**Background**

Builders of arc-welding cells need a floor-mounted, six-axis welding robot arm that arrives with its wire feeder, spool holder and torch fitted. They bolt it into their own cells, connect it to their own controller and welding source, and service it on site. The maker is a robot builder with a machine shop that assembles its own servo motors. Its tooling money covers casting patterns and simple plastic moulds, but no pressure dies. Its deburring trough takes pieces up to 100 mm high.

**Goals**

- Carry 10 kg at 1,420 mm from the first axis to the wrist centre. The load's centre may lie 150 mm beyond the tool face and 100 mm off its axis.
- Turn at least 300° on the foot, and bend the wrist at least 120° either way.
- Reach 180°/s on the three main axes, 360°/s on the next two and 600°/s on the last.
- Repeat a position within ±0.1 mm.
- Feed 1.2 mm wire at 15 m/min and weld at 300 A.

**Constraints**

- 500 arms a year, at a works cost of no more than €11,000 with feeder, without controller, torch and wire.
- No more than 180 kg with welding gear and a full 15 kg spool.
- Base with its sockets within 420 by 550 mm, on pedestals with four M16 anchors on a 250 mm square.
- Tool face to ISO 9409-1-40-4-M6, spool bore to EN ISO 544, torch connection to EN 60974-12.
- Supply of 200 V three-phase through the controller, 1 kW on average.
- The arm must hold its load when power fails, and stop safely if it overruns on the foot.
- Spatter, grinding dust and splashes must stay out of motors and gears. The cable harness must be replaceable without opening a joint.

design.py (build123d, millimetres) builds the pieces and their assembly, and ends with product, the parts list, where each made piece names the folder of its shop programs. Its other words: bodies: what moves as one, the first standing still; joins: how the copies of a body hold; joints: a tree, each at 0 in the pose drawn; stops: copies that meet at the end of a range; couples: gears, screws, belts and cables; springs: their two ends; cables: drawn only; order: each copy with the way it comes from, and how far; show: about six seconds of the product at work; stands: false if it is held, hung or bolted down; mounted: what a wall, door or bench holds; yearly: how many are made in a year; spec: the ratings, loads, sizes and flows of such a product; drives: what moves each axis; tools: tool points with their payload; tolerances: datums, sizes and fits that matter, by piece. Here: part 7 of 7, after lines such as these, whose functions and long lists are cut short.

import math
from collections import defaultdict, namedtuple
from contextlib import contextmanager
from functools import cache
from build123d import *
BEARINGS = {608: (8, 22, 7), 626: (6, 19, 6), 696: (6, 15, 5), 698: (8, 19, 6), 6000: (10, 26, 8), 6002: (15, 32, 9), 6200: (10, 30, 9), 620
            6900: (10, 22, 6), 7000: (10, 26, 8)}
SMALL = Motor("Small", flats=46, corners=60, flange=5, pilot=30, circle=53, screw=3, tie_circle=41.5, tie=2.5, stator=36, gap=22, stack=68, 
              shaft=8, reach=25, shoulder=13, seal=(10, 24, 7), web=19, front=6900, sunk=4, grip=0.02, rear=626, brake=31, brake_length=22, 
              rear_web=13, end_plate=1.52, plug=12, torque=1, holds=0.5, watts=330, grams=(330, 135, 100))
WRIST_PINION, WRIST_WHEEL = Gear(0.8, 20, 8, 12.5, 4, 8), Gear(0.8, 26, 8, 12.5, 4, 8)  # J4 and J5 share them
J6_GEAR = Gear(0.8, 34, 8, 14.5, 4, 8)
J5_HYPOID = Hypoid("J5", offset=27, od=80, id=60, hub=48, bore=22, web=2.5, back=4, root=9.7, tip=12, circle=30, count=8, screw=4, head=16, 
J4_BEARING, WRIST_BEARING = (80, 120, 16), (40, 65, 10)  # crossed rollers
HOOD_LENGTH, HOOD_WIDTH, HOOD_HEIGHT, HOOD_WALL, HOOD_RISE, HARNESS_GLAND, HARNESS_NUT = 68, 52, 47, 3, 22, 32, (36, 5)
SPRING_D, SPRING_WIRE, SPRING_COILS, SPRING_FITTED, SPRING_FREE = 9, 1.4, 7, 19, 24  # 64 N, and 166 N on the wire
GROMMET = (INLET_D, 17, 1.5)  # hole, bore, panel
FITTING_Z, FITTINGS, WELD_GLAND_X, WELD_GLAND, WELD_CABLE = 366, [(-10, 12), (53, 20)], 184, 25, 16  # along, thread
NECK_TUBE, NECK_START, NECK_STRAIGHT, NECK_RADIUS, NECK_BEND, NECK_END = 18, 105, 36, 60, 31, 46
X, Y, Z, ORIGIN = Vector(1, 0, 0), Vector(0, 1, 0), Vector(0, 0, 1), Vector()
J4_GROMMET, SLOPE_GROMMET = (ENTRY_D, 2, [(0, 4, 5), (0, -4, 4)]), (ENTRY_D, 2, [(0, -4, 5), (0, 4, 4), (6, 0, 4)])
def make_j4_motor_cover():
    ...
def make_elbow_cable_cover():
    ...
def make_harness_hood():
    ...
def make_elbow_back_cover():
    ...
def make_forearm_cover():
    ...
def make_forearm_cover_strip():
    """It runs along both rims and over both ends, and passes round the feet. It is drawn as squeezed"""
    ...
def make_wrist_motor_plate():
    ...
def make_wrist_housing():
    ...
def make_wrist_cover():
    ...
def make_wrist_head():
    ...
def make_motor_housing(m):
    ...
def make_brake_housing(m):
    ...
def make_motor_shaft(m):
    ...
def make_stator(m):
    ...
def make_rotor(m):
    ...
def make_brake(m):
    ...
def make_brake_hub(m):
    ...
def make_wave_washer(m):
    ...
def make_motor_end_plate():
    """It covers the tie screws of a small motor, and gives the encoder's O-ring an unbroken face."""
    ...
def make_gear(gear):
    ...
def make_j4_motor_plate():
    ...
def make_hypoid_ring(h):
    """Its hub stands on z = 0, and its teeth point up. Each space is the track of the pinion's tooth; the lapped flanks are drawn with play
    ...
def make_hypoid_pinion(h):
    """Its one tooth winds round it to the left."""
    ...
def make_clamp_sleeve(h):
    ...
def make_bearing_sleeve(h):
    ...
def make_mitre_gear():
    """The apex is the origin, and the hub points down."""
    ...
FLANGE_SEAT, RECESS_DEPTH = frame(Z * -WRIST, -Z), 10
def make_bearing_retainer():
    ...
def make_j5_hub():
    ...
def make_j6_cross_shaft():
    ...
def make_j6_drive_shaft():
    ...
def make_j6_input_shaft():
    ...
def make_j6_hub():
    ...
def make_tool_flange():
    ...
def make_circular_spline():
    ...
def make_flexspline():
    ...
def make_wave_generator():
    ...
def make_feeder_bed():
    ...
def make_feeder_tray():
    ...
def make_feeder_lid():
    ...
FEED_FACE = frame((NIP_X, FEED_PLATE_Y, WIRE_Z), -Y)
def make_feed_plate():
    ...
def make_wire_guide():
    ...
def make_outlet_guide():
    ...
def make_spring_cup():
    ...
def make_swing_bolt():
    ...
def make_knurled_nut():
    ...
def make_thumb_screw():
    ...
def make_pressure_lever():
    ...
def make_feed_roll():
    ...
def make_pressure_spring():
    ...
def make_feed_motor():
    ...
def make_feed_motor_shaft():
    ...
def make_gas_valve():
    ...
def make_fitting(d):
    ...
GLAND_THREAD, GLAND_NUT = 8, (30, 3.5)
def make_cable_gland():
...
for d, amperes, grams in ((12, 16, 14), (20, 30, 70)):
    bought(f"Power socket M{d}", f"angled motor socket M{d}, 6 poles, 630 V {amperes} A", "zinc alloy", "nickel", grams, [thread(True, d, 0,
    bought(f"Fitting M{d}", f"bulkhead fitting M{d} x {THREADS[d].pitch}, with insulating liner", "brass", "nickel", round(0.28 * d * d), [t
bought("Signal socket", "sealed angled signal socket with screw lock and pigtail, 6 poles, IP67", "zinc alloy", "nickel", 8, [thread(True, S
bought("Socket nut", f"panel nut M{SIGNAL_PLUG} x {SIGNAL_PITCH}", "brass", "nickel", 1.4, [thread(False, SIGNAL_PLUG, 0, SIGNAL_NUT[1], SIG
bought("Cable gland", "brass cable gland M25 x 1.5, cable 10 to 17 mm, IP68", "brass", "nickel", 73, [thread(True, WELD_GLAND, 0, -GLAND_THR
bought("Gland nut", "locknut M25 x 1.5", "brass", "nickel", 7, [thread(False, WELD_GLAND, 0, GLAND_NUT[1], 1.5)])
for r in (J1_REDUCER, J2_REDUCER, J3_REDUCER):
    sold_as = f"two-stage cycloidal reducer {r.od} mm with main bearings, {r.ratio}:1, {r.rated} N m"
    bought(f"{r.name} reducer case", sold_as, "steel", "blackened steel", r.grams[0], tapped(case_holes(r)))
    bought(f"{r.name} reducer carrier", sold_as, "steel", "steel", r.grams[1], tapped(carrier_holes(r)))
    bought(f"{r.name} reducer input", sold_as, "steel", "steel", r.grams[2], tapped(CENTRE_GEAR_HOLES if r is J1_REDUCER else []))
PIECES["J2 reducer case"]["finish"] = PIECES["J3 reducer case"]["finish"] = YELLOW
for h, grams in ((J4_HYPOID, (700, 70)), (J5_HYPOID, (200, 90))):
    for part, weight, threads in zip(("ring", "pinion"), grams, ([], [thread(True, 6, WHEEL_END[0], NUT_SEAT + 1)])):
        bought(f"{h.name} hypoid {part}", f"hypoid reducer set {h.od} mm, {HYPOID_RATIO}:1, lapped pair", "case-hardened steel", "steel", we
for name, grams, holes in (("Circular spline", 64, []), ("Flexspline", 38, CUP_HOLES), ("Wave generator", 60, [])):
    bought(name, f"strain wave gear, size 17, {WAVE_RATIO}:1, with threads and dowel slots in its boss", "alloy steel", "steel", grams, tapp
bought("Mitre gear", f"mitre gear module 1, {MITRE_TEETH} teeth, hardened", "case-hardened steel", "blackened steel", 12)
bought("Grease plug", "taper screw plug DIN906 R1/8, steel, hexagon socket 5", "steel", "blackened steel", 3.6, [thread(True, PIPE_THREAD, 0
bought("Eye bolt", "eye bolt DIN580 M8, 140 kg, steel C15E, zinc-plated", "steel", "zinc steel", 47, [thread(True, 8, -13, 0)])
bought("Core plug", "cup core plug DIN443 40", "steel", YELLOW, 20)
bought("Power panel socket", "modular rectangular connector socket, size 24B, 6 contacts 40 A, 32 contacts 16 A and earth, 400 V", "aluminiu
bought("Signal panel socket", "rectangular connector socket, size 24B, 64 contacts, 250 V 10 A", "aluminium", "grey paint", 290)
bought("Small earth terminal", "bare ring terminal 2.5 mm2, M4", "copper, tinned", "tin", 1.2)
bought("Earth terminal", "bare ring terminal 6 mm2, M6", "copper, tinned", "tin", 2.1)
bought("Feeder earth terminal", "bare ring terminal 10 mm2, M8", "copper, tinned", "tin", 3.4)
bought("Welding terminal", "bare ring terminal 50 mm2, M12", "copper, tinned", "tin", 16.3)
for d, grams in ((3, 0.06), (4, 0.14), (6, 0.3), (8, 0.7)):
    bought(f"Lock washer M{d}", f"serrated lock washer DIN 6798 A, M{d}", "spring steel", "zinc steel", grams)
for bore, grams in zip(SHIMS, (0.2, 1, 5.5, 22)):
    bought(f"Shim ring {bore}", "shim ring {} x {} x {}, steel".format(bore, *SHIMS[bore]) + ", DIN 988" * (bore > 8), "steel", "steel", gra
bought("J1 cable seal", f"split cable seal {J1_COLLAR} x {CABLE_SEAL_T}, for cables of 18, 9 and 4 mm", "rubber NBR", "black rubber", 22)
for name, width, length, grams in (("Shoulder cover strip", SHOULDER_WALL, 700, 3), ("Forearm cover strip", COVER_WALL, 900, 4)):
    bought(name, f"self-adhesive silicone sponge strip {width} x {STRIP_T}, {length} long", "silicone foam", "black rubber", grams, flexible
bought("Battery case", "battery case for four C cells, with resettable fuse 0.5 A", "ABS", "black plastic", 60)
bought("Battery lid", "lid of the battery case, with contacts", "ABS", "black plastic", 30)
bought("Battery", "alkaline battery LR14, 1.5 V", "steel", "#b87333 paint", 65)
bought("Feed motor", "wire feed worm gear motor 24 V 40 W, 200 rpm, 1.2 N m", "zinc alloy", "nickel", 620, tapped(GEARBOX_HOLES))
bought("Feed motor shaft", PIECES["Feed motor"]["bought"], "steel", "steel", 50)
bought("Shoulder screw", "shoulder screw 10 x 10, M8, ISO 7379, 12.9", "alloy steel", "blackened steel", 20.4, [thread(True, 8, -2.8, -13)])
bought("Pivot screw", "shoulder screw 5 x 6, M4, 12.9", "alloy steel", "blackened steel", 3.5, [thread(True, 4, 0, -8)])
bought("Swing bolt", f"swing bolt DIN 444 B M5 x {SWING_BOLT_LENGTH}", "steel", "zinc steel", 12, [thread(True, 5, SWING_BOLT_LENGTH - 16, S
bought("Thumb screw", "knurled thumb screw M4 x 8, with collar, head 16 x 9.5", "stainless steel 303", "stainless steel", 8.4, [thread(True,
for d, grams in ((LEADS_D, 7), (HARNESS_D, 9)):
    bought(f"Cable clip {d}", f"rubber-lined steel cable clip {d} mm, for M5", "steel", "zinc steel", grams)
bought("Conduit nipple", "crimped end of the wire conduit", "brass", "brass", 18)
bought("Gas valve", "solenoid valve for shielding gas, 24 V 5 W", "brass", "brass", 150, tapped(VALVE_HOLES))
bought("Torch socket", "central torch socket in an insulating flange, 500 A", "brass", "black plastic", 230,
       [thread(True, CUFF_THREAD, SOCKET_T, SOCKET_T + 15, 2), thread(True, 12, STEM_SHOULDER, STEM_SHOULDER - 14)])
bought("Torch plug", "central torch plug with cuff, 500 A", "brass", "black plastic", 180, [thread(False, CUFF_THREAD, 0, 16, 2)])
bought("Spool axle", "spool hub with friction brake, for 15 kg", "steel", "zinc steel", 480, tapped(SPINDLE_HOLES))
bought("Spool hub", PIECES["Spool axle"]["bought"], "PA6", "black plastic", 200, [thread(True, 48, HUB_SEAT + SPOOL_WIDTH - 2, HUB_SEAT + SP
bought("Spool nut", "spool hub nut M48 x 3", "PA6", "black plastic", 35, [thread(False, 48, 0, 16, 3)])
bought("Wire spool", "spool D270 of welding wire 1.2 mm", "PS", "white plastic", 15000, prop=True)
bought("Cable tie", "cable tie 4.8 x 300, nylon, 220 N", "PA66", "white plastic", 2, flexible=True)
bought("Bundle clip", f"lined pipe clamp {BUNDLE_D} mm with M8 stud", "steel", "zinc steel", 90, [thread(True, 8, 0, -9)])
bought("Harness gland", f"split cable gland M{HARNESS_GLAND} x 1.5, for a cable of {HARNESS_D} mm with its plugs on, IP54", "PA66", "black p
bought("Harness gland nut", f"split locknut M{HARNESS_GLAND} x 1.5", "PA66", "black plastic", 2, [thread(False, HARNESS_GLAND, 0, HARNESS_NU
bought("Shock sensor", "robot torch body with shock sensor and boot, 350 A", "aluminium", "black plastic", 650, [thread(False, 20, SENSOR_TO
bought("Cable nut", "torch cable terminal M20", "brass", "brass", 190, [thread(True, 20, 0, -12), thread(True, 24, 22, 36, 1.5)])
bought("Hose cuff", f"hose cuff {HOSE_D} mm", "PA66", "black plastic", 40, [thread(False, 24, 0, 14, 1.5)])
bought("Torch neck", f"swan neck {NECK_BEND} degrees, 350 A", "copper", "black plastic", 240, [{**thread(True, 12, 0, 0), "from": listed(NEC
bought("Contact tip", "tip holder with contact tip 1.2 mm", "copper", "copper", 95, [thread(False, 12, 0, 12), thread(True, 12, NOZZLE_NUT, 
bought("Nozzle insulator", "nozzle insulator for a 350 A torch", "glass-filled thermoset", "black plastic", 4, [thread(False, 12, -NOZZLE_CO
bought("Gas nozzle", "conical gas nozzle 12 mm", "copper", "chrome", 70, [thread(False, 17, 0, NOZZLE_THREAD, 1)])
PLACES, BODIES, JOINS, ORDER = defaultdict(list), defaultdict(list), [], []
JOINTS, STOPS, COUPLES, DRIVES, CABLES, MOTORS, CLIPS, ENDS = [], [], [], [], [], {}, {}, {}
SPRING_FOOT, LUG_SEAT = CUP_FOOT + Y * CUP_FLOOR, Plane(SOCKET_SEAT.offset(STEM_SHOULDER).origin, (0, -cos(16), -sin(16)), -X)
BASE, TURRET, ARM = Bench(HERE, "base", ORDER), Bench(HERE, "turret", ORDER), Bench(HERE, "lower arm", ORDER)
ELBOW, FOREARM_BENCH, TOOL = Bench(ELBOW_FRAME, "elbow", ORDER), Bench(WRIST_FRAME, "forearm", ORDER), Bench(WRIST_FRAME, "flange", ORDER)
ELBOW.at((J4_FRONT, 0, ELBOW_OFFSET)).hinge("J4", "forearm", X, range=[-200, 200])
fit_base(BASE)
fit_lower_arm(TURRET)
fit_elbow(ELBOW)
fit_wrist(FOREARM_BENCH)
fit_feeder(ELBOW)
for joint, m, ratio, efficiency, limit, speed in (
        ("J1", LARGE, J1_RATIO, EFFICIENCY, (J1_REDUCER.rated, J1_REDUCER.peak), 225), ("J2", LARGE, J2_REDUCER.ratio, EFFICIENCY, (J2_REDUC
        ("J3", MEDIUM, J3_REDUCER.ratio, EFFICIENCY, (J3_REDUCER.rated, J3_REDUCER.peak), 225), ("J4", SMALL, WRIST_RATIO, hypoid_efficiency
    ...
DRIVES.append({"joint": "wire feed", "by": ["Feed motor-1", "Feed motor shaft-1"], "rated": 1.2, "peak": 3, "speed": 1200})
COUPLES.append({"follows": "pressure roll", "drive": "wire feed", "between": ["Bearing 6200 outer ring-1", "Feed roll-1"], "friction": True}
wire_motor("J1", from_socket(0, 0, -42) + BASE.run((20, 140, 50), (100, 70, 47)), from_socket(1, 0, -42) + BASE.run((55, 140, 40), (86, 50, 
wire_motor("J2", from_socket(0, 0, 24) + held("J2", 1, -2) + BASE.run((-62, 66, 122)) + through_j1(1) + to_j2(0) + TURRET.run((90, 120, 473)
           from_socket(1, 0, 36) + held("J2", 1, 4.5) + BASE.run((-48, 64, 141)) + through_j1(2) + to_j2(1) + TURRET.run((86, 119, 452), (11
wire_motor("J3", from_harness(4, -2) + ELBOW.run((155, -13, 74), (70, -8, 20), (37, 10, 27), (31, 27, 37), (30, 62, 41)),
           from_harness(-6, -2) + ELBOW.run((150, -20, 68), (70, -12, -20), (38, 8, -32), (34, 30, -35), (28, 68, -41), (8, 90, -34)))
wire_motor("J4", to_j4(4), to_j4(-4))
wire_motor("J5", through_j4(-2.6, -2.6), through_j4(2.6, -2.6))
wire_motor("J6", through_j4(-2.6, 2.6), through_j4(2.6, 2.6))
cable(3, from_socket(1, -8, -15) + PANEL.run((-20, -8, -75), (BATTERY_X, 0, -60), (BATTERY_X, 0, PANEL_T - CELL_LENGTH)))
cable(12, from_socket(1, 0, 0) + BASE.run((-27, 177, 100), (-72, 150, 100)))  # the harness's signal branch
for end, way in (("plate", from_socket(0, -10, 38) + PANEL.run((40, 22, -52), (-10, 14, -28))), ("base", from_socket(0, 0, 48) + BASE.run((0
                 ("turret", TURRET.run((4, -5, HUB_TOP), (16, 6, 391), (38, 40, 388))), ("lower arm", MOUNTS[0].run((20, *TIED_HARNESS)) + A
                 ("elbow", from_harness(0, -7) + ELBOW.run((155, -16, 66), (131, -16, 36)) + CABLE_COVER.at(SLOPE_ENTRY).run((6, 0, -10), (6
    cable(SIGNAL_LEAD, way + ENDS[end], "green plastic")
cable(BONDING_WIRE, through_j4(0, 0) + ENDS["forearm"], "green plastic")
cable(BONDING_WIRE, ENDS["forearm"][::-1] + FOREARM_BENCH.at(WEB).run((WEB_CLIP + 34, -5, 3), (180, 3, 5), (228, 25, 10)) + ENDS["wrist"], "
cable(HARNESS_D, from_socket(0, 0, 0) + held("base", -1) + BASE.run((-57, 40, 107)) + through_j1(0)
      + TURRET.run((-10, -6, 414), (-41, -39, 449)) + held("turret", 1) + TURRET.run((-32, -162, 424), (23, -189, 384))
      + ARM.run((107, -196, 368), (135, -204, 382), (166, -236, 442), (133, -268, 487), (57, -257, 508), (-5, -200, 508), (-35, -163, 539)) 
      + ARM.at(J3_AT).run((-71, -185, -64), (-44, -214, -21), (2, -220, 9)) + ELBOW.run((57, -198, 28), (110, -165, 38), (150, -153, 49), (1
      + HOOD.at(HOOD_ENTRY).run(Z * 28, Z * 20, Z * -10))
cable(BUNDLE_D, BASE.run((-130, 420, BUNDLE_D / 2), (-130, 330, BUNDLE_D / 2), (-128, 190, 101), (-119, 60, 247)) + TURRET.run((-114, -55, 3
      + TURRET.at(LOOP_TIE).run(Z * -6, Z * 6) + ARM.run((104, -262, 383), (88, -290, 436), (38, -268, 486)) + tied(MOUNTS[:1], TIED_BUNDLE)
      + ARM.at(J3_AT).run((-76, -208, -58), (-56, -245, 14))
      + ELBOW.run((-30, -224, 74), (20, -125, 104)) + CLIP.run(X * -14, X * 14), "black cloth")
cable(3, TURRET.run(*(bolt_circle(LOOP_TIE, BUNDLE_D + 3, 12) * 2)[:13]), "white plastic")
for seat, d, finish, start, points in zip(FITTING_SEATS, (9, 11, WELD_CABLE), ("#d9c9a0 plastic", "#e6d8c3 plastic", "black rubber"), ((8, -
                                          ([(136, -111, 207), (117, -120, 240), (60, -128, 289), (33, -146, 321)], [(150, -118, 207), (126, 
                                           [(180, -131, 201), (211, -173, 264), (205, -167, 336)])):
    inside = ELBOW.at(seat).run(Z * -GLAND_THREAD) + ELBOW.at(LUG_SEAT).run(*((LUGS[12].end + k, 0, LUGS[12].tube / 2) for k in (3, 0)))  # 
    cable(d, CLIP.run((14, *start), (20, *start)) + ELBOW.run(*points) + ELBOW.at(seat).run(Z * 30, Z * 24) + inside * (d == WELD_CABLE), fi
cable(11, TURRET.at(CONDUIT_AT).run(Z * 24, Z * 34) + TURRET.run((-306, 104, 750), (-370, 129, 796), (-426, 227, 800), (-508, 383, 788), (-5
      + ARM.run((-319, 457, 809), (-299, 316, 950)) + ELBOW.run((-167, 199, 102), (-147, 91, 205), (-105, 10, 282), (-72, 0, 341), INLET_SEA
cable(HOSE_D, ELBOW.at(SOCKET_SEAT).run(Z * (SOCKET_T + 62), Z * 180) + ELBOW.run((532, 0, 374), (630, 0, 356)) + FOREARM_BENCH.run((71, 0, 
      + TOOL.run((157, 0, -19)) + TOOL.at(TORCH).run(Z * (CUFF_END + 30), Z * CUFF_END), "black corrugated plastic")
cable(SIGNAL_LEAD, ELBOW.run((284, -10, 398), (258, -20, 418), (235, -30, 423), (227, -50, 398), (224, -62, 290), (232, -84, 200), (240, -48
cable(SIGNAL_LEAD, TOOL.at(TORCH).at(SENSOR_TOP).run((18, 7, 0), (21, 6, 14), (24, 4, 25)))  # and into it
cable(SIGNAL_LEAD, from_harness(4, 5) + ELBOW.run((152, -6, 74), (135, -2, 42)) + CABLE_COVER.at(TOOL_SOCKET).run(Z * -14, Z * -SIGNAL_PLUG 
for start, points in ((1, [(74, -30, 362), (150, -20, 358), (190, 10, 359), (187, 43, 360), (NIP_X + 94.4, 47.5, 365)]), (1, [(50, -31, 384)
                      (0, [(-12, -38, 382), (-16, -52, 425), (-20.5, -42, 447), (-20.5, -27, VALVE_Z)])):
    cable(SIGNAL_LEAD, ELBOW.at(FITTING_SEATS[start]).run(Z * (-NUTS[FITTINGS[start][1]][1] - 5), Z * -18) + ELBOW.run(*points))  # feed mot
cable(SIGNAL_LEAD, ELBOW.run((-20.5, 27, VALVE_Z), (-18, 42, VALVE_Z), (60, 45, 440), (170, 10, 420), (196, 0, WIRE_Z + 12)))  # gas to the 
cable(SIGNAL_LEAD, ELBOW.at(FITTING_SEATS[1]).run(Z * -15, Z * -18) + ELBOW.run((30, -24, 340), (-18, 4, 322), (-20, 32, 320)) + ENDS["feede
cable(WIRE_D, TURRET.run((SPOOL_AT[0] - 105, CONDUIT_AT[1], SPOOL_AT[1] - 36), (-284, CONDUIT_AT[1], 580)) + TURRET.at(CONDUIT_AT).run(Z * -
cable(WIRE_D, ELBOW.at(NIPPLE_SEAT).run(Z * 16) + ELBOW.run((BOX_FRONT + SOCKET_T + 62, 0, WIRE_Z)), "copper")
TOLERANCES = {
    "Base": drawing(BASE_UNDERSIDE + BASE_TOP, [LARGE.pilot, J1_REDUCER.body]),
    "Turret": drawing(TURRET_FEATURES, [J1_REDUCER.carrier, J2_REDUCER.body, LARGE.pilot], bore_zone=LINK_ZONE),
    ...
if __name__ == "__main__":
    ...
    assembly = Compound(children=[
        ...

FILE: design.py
        *[place * piece for piece in [make_gear(WRIST_WHEEL)] for place in PLACES["Wrist wheel"]],  # Wrist wheel
        *[place * piece for piece in [make_nut(6)] for place in PLACES["Nut M6, thread lock"]],  # Nut M6, thread lock
        *[place * piece for piece in [make_j4_motor_plate()] for place in PLACES["J4 motor plate"]],  # J4 motor plate
        *[place * piece for piece in [make_o_ring(30)] for place in PLACES["O-ring 30"]],  # O-ring 30
        *[place * piece for piece in [make_motor_housing(SMALL)] for place in PLACES["Small motor housing"]],  # Small motor housing
        *[place * piece for piece in [make_stator(SMALL)] for place in PLACES["Small stator"]],  # Small stator
        *[place * piece for piece in [make_motor_shaft(SMALL)] for place in PLACES["Small motor shaft"]],  # Small motor shaft
        *[place * piece for piece in [make_rotor(SMALL)] for place in PLACES["Small rotor"]],  # Small rotor
        *[place * piece for piece in [make_circlip(22)] for place in PLACES["Circlip 22"]],  # Circlip 22
        *[place * piece for piece in [make_shaft_seal((10, 24, 7))] for place in PLACES["Shaft seal 10x24x7"]],  # Shaft seal 10x24x7
        *[place * piece for piece in [make_brake_housing(SMALL)] for place in PLACES["Small brake housing"]],  # Small brake housing
        *[place * piece for piece in [make_wave_washer(SMALL)] for place in PLACES["Small wave washer"]],  # Small wave washer
        *[place * piece for piece in [make_outer_ring(BEARINGS[626])] for place in PLACES["Bearing 626 outer ring"]],  # Bearing 626 outer ring
        *[place * piece for piece in [make_inner_ring(BEARINGS[626])] for place in PLACES["Bearing 626 inner ring"]],  # Bearing 626 inner ring
        *[place * piece for piece in [make_brake(SMALL)] for place in PLACES["Small brake"]],  # Small brake
        *[place * piece for piece in [make_brake_hub(SMALL)] for place in PLACES["Small brake hub"]],  # Small brake hub
        *[place * piece for piece in [make_cap_screw(2.5, 20)] for place in PLACES["Screw M2.5x20, thread lock"]],  # Screw M2.5x20, thread lock
        *[place * piece for piece in [make_cap_screw(2.5, 25)] for place in PLACES["Screw M2.5x25, thread lock"]],  # Screw M2.5x25, thread lock
        *[place * piece for piece in [make_motor_end_plate()] for place in PLACES["Motor end plate"]],  # Motor end plate
        *[place * piece for piece in [make_cap_screw(2.5, 10)] for place in PLACES["Screw M2.5x10"]],  # Screw M2.5x10
        *[place * piece for piece in [make_gear(WRIST_PINION)] for place in PLACES["Wrist pinion"]],  # Wrist pinion
        *[place * piece for piece in [make_cap_screw(3, 10)] for place in PLACES["Screw M3x10, thread lock"]],  # Screw M3x10, thread lock
        *[place * piece for piece in [make_gasket("J4 cover gasket")] for place in PLACES["J4 cover gasket"]],  # J4 cover gasket
        *[place * piece for piece in [make_j4_motor_cover()] for place in PLACES["J4 motor cover"]],  # J4 motor cover
        *[place * piece for piece in [make_split_grommet(*J4_GROMMET)] for place in PLACES["Split grommet 25x2"]],  # Split grommet 25x2
        *[place * piece for piece in [make_gasket("Cable cover gasket")] for place in PLACES["Cable cover gasket"]],  # Cable cover gasket
        *[place * piece for piece in [make_elbow_cable_cover()] for place in PLACES["Elbow cable cover"]],  # Elbow cable cover
        *[place * piece for piece in [make_split_grommet(*SLOPE_GROMMET)] for place in PLACES["Split grommet 25x3"]],  # Split grommet 25x3
        *[place * piece for piece in [make_gasket("Back cover gasket")] for place in PLACES["Back cover gasket"]],  # Back cover gasket
        *[place * piece for piece in [make_elbow_back_cover()] for place in PLACES["Elbow back cover"]],  # Elbow back cover
        *[place * piece for piece in [make_gasket("Hood gasket")] for place in PLACES["Hood gasket"]],  # Hood gasket
        *[place * piece for piece in [make_harness_hood()] for place in PLACES["Harness hood"]],  # Harness hood
        *[place * piece for piece in [make_nut(HARNESS_GLAND, HARNESS_NUT)] for place in PLACES["Harness gland nut"]],  # Harness gland nut
        *[place * piece for piece in [make_harness_gland()] for place in PLACES["Harness gland"]],  # Harness gland
        *[place * piece for piece in [make_bundle_clip()] for place in PLACES["Bundle clip"]],  # Bundle clip
        *[place * piece for piece in [make_wrist_housing()] for place in PLACES["Wrist housing"]],  # Wrist housing
        *[place * piece for piece in [make_outer_ring(WRIST_BEARING)] for place in PLACES["Roller bearing 40 outer ring"]],  # Roller bearing 40 outer ring
        *[place * piece for piece in [make_inner_ring(WRIST_BEARING)] for place in PLACES["Roller bearing 40 inner ring"]],  # Roller bearing 40 inner ring
        *[place * piece for piece in [make_bearing_retainer()] for place in PLACES["Bearing retainer"]],  # Bearing retainer
        *[place * piece for piece in [make_shaft_seal((45, 56, 5))] for place in PLACES["Shaft seal 45x56x5"]],  # Shaft seal 45x56x5
        *[place * piece for piece in [make_wrist_head()] for place in PLACES["Wrist head"]],  # Wrist head
        *[place * piece for piece in [make_j6_input_shaft()] for place in PLACES["J6 input shaft"]],  # J6 input shaft
        *[place * piece for piece in [make_outer_ring(BEARINGS[608])] for place in PLACES["Bearing 608 outer ring"]],  # Bearing 608 outer ring
        *[place * piece for piece in [make_inner_ring(BEARINGS[608])] for place in PLACES["Bearing 608 inner ring"]],  # Bearing 608 inner ring
        *[place * piece for piece in [make_shim_ring(8)] for place in PLACES["Shim ring 8"]],  # Shim ring 8
        *[place * piece for piece in [make_mitre_gear()] for place in PLACES["Mitre gear"]],  # Mitre gear
        *[place * piece for piece in [make_outer_ring(BEARINGS[696])] for place in PLACES["Bearing 696 outer ring"]],  # Bearing 696 outer ring
        *[place * piece for piece in [make_inner_ring(BEARINGS[696])] for place in PLACES["Bearing 696 inner ring"]],  # Bearing 696 inner ring
        *[place * piece for piece in [make_circular_spline()] for place in PLACES["Circular spline"]],  # Circular spline
        *[place * piece for piece in [make_flexspline()] for place in PLACES["Flexspline"]],  # Flexspline
        *[place * piece for piece in [make_wave_generator()] for place in PLACES["Wave generator"]],  # Wave generator
        *[place * piece for piece in [make_cap_screw(3, 12)] for place in PLACES["Screw M3x12, thread lock"]],  # Screw M3x12, thread lock
        *[place * piece for piece in [make_j6_hub()] for place in PLACES["J6 hub"]],  # J6 hub
        *[place * piece for piece in [make_pin(3, 28)] for place in PLACES["Hard dowel 3x28"]],  # Hard dowel 3x28
        *[place * piece for piece in [make_tool_flange()] for place in PLACES["Tool flange"]],  # Tool flange
        *[place * piece for piece in [make_cap_screw(4, 35)] for place in PLACES["Screw M4x35, thread lock"]],  # Screw M4x35, thread lock
        *[place * piece for piece in [make_j5_hub()] for place in PLACES["J5 hub"]],  # J5 hub
        *[place * piece for piece in [make_outer_ring(BEARINGS[698])] for place in PLACES["Bearing 698 outer ring"]],  # Bearing 698 outer ring
        *[place * piece for piece in [make_inner_ring(BEARINGS[698])] for place in PLACES["Bearing 698 inner ring"]],  # Bearing 698 inner ring
        *[place * piece for piece in [make_pin(4, 12)] for place in PLACES["Dowel 4x12"]],  # Dowel 4x12
        *[place * piece for piece in [make_o_ring(39)] for place in PLACES["O-ring 39"]],  # O-ring 39
        *[place * piece for piece in [make_j6_cross_shaft()] for place in PLACES["J6 cross shaft"]],  # J6 cross shaft
        *[place * piece for piece in [make_shim_ring(40)] for place in PLACES["Shim ring 40"]],  # Shim ring 40
        *[place * piece for piece in [make_hypoid_ring(J5_HYPOID)] for place in PLACES["J5 hypoid ring"]],  # J5 hypoid ring
        *[place * piece for piece in [make_hypoid_pinion(J5_HYPOID)] for place in PLACES["J5 hypoid pinion"]],  # J5 hypoid pinion
        *[place * piece for piece in [make_bearing_sleeve(J5_HYPOID)] for place in PLACES["J5 bearing sleeve"]],  # J5 bearing sleeve
        *[place * piece for piece in [make_clamp_sleeve(J5_HYPOID)] for place in PLACES["J5 clamp sleeve"]],  # J5 clamp sleeve
        *[place * piece for piece in [make_j6_drive_shaft()] for place in PLACES["J6 drive shaft"]],  # J6 drive shaft
        *[place * piece for piece in [make_outer_ring(BEARINGS[6800])] for place in PLACES["Bearing 6800 outer ring"]],  # Bearing 6800 outer ring
        *[place * piece for piece in [make_inner_ring(BEARINGS[6800])] for place in PLACES["Bearing 6800 inner ring"]],  # Bearing 6800 inner ring
        *[place * piece for piece in [make_gear(J6_GEAR)] for place in PLACES["J6 gear"]],  # J6 gear
        *[place * piece for piece in [make_pin(5, 28)] for place in PLACES["Dowel 5x28"]],  # Dowel 5x28
        *[place * piece for piece in [make_wrist_motor_plate()] for place in PLACES["Wrist motor plate"]],  # Wrist motor plate
        *[place * piece for piece in [make_cap_screw(3, 16)] for place in PLACES["Screw M3x16, thread lock"]],  # Screw M3x16, thread lock
        *[place * piece for piece in [make_cap_screw(4, 25)] for place in PLACES["Screw M4x25"]],  # Screw M4x25
        *[place * piece for piece in [make_o_ring(84)] for place in PLACES["O-ring 84"]],  # O-ring 84
        *[place * piece for piece in [make_wrist_cover()] for place in PLACES["Wrist cover"]],  # Wrist cover
        *[place * piece for piece in [make_cap_screw(3, 8)] for place in PLACES["Screw M3x8, thread lock"]],  # Screw M3x8, thread lock
        *[place * piece for piece in [make_forearm_cover()] for place in PLACES["Forearm cover"]],  # Forearm cover
        *[place * piece for piece in [make_forearm_cover_strip()] for place in PLACES["Forearm cover strip"]],  # Forearm cover strip
        *[place * piece for piece in [make_cap_screw(3, 10)] for place in PLACES["Screw M3x10"]],  # Screw M3x10
        *[place * piece for piece in [make_feeder_tray()] for place in PLACES["Feeder tray"]],  # Feeder tray
        *[place * piece for piece in [make_clinch_nut()] for place in PLACES["Clinch nut"]],  # Clinch nut
        *[place * piece for piece in [make_button_screw(4, 8)] for place in PLACES["Button screw M4x8, thread lock"]],  # Button screw M4x8, thread lock
        *[place * piece for piece in [make_grommet(*GROMMET)] for place in PLACES["Grommet 22"]],  # Grommet 22
        *[place * piece for piece in [make_fitting(12)] for place in PLACES["Fitting M12"]],  # Fitting M12
        *[place * piece for piece in [make_nut(12)] for place in PLACES["Nut M12, thread lock"]],  # Nut M12, thread lock
        *[place * piece for piece in [make_fitting(20)] for place in PLACES["Fitting M20"]],  # Fitting M20
        *[place * piece for piece in [make_nut(20)] for place in PLACES["Nut M20, thread lock"]],  # Nut M20, thread lock
        *[place * piece for piece in [make_cable_gland()] for place in PLACES["Cable gland"]],  # Cable gland
        *[place * piece for piece in [make_nut(WELD_GLAND, GLAND_NUT)] for place in PLACES["Gland nut"]],  # Gland nut
        *[place * piece for piece in [make_torch_socket()] for place in PLACES["Torch socket"]],  # Torch socket
        *[place * piece for piece in [make_button_screw(4, 10)] for place in PLACES["Button screw M4x10, thread lock"]],  # Button screw M4x10, thread lock
        *[place * piece for piece in [make_terminal(12)] for place in PLACES["Welding terminal"]],  # Welding terminal
        *[place * piece for piece in [make_gas_valve()] for place in PLACES["Gas valve"]],  # Gas valve
        *[place * piece for piece in [make_feeder_bed()] for place in PLACES["Feeder bed"]],  # Feeder bed
        *[place * piece for piece in [make_feed_plate()] for place in PLACES["Feed plate"]],  # Feed plate
        *[place * piece for piece in [make_feed_motor()] for place in PLACES["Feed motor"]],  # Feed motor
        *[place * piece for piece in [make_feed_motor_shaft()] for place in PLACES["Feed motor shaft"]],  # Feed motor shaft
        *[place * piece for piece in [make_feed_roll()] for place in PLACES["Feed roll"]],  # Feed roll
        *[place * piece for piece in [make_set_screw(4, 6)] for place in PLACES["Set screw M4x6, thread lock"]],  # Set screw M4x6, thread lock
        *[place * piece for piece in [make_wire_guide()] for place in PLACES["Wire guide"]],  # Wire guide
        *[place * piece for piece in [make_outlet_guide()] for place in PLACES["Outlet guide"]],  # Outlet guide
        *[place * piece for piece in [make_pressure_lever()] for place in PLACES["Pressure lever"]],  # Pressure lever
        *[place * piece for piece in [make_outer_ring(BEARINGS[6200])] for place in PLACES["Bearing 6200 outer ring"]],  # Bearing 6200 outer ring
        *[place * piece for piece in [make_inner_ring(BEARINGS[6200])] for place in PLACES["Bearing 6200 inner ring"]],  # Bearing 6200 inner ring
        *[place * piece for piece in [make_shim_ring(10)] for place in PLACES["Shim ring 10"]],  # Shim ring 10
        *[place * piece for piece in [make_shoulder_screw()] for place in PLACES["Shoulder screw"]],  # Shoulder screw
        *[place * piece for piece in [make_nut(8)] for place in PLACES["Nut M8, thread lock"]],  # Nut M8, thread lock
        *[place * piece for piece in [make_nut(4)] for place in PLACES["Nut M4, thread lock"]],  # Nut M4, thread lock
        *[place * piece for piece in [make_swing_bolt()] for place in PLACES["Swing bolt"]],  # Swing bolt
        *[place * piece for piece in [make_pivot_screw()] for place in PLACES["Pivot screw"]],  # Pivot screw
        *[place * piece for piece in [make_pin(4, 16)] for place in PLACES["Dowel 4x16"]],  # Dowel 4x16
        *[place * piece for piece in [make_spring_cup()] for place in PLACES["Spring cup"]],  # Spring cup
        *[place * piece for piece in [make_pressure_spring()] for place in PLACES["Pressure spring"]],  # Pressure spring
        *[place * piece for piece in [make_knurled_nut()] for place in PLACES["Knurled nut"]],  # Knurled nut

        *[place * piece for piece in [make_terminal(8)] for place in PLACES["Feeder earth terminal"]],  # Feeder earth terminal
        *[place * piece for piece in [make_lock_washer(8)] for place in PLACES["Lock washer M8"]],  # Lock washer M8
        *[place * piece for piece in [make_hexagon_bolt(8, 50)] for place in PLACES["Bolt M8x50"]],  # Bolt M8x50
        *[place * piece for piece in [make_conduit_nipple()] for place in PLACES["Conduit nipple"]],  # Conduit nipple
        *[place * piece for piece in [make_set_screw(4, 5)] for place in PLACES["Set screw M4x5, thread lock"]],  # Set screw M4x5, thread lock
        *[place * piece for piece in [make_cap_screw(6, 25)] for place in PLACES["Screw M6x25, thread lock"]],  # Screw M6x25, thread lock
        *[place * piece for piece in [make_feeder_lid()] for place in PLACES["Feeder lid"]],  # Feeder lid
        *[place * piece for piece in [make_thumb_screw()] for place in PLACES["Thumb screw"]],  # Thumb screw
        *[place * piece for piece in [make_button_screw(4, 8)] for place in PLACES["Button screw M4x8"]],  # Button screw M4x8
        *[place * piece for piece in [make_torch_plug()] for place in PLACES["Torch plug"]],  # Torch plug
        *[place * piece for piece in [make_spool_bracket()] for place in PLACES["Spool bracket"]],  # Spool bracket
        *[place * piece for piece in [make_spool_axle()] for place in PLACES["Spool axle"]],  # Spool axle
        *[place * piece for piece in [make_spool_hub()] for place in PLACES["Spool hub"]],  # Spool hub
        *[place * piece for piece in [make_conduit_holder()] for place in PLACES["Conduit holder"]],  # Conduit holder
        *[place * piece for piece in [make_cap_screw(8, 20)] for place in PLACES["Screw M8x20, thread lock"]],  # Screw M8x20, thread lock
        *[place * piece for piece in [make_wire_spool()] for place in PLACES["Wire spool"]],  # Wire spool
        *[place * piece for piece in [make_spool_nut()] for place in PLACES["Spool nut"]],  # Spool nut
        *[place * piece for piece in [make_pin(6, 12)] for place in PLACES["Dowel 6x12"]],  # Dowel 6x12
        *[place * piece for piece in [make_insulator()] for place in PLACES["Insulator"]],  # Insulator
        *[place * piece for piece in [make_torch_bracket()] for place in PLACES["Torch bracket"]],  # Torch bracket
        *[place * piece for piece in [make_clamp_insulator()] for place in PLACES["Clamp insulator"]],  # Clamp insulator
        *[place * piece for piece in [make_torch_clamp()] for place in PLACES["Torch clamp"]],  # Torch clamp
        *[place * piece for piece in [make_insulating_bush()] for place in PLACES["Insulating bush"]],  # Insulating bush
        *[place * piece for piece in [make_washer(6)] for place in PLACES["Washer M6"]],  # Washer M6
        *[place * piece for piece in [make_shock_sensor()] for place in PLACES["Shock sensor"]],  # Shock sensor
        *[place * piece for piece in [make_cable_nut()] for place in PLACES["Cable nut"]],  # Cable nut
        *[place * piece for piece in [make_hose_cuff()] for place in PLACES["Hose cuff"]],  # Hose cuff
        *[place * piece for piece in [make_torch_neck()] for place in PLACES["Torch neck"]],  # Torch neck
        *[place * piece for piece in [make_contact_tip()] for place in PLACES["Contact tip"]],  # Contact tip
        *[place * piece for piece in [make_nozzle_insulator()] for place in PLACES["Nozzle insulator"]],  # Nozzle insulator
        *[place * piece for piece in [make_gas_nozzle()] for place in PLACES["Gas nozzle"]],  # Gas nozzle
    ])

FEED = ELBOW.at(FEED_FACE)
product = {
    "name": "Six-axis welding robot arm",
    "yearly": 500,
    "pieces": PIECES,
    "bodies": dict(BODIES),
    "joins": JOINS,
    "joints": JOINTS,
    "stops": STOPS,
    "springs": [{"copy": "Pressure spring-1", "from": ["spring cup", listed(FEED.point(SPRING_FOOT))], "to": ["tensioner", listed(FEED.point(SPRING_FOOT + Y * SPRING_FITTED))]}],
    "couples": COUPLES,
    "drives": DRIVES,
    "tools": [{"on": "Tool flange-1", "at": listed(TOOL.point(FLANGE_SEAT.origin)), "payload_kg": 10}],
    "cables": CABLES,
    "order": ORDER,
    "tolerances": TOLERANCES,
    "show": [
        {"move": {"J1": -35, "J2": 50, "J3": -22, "J4": 20, "J5": -25, "J6": -190}, "seconds": 1.8},
        {"move": {"J1": 25, "J2": 54, "J3": -28, "J4": -20, "J5": -30, "J6": 190, "wire feed": -2160, "spool": 290}, "seconds": 3, "steady": True},
        {"move": {"J1": 0, "J2": 0, "J3": 0, "J4": 0, "J5": 0, "J6": 0}, "seconds": 1.6},
    ],
    "stands": False,
    "mounted": ["Base-1"],
    "spec": {"grams": 155000, "volts": 200, "watts": 1000, "mates": [["Tool flange-1", "PCD 40"]],  # 130 kg, and an estimated 25 kg of welding gear and wire
             "flows": [{"of": "argon", "bar": 0.3, "in": listed(TOOL.at(TORCH).point(Z * (CUFF_END - 2))), "bore": 2.5,
                        "out": listed(TOOL.at(TORCH).at(-NECK_START).at(NECK_TIP).point((5, 0, TIP_END)))}]},
}
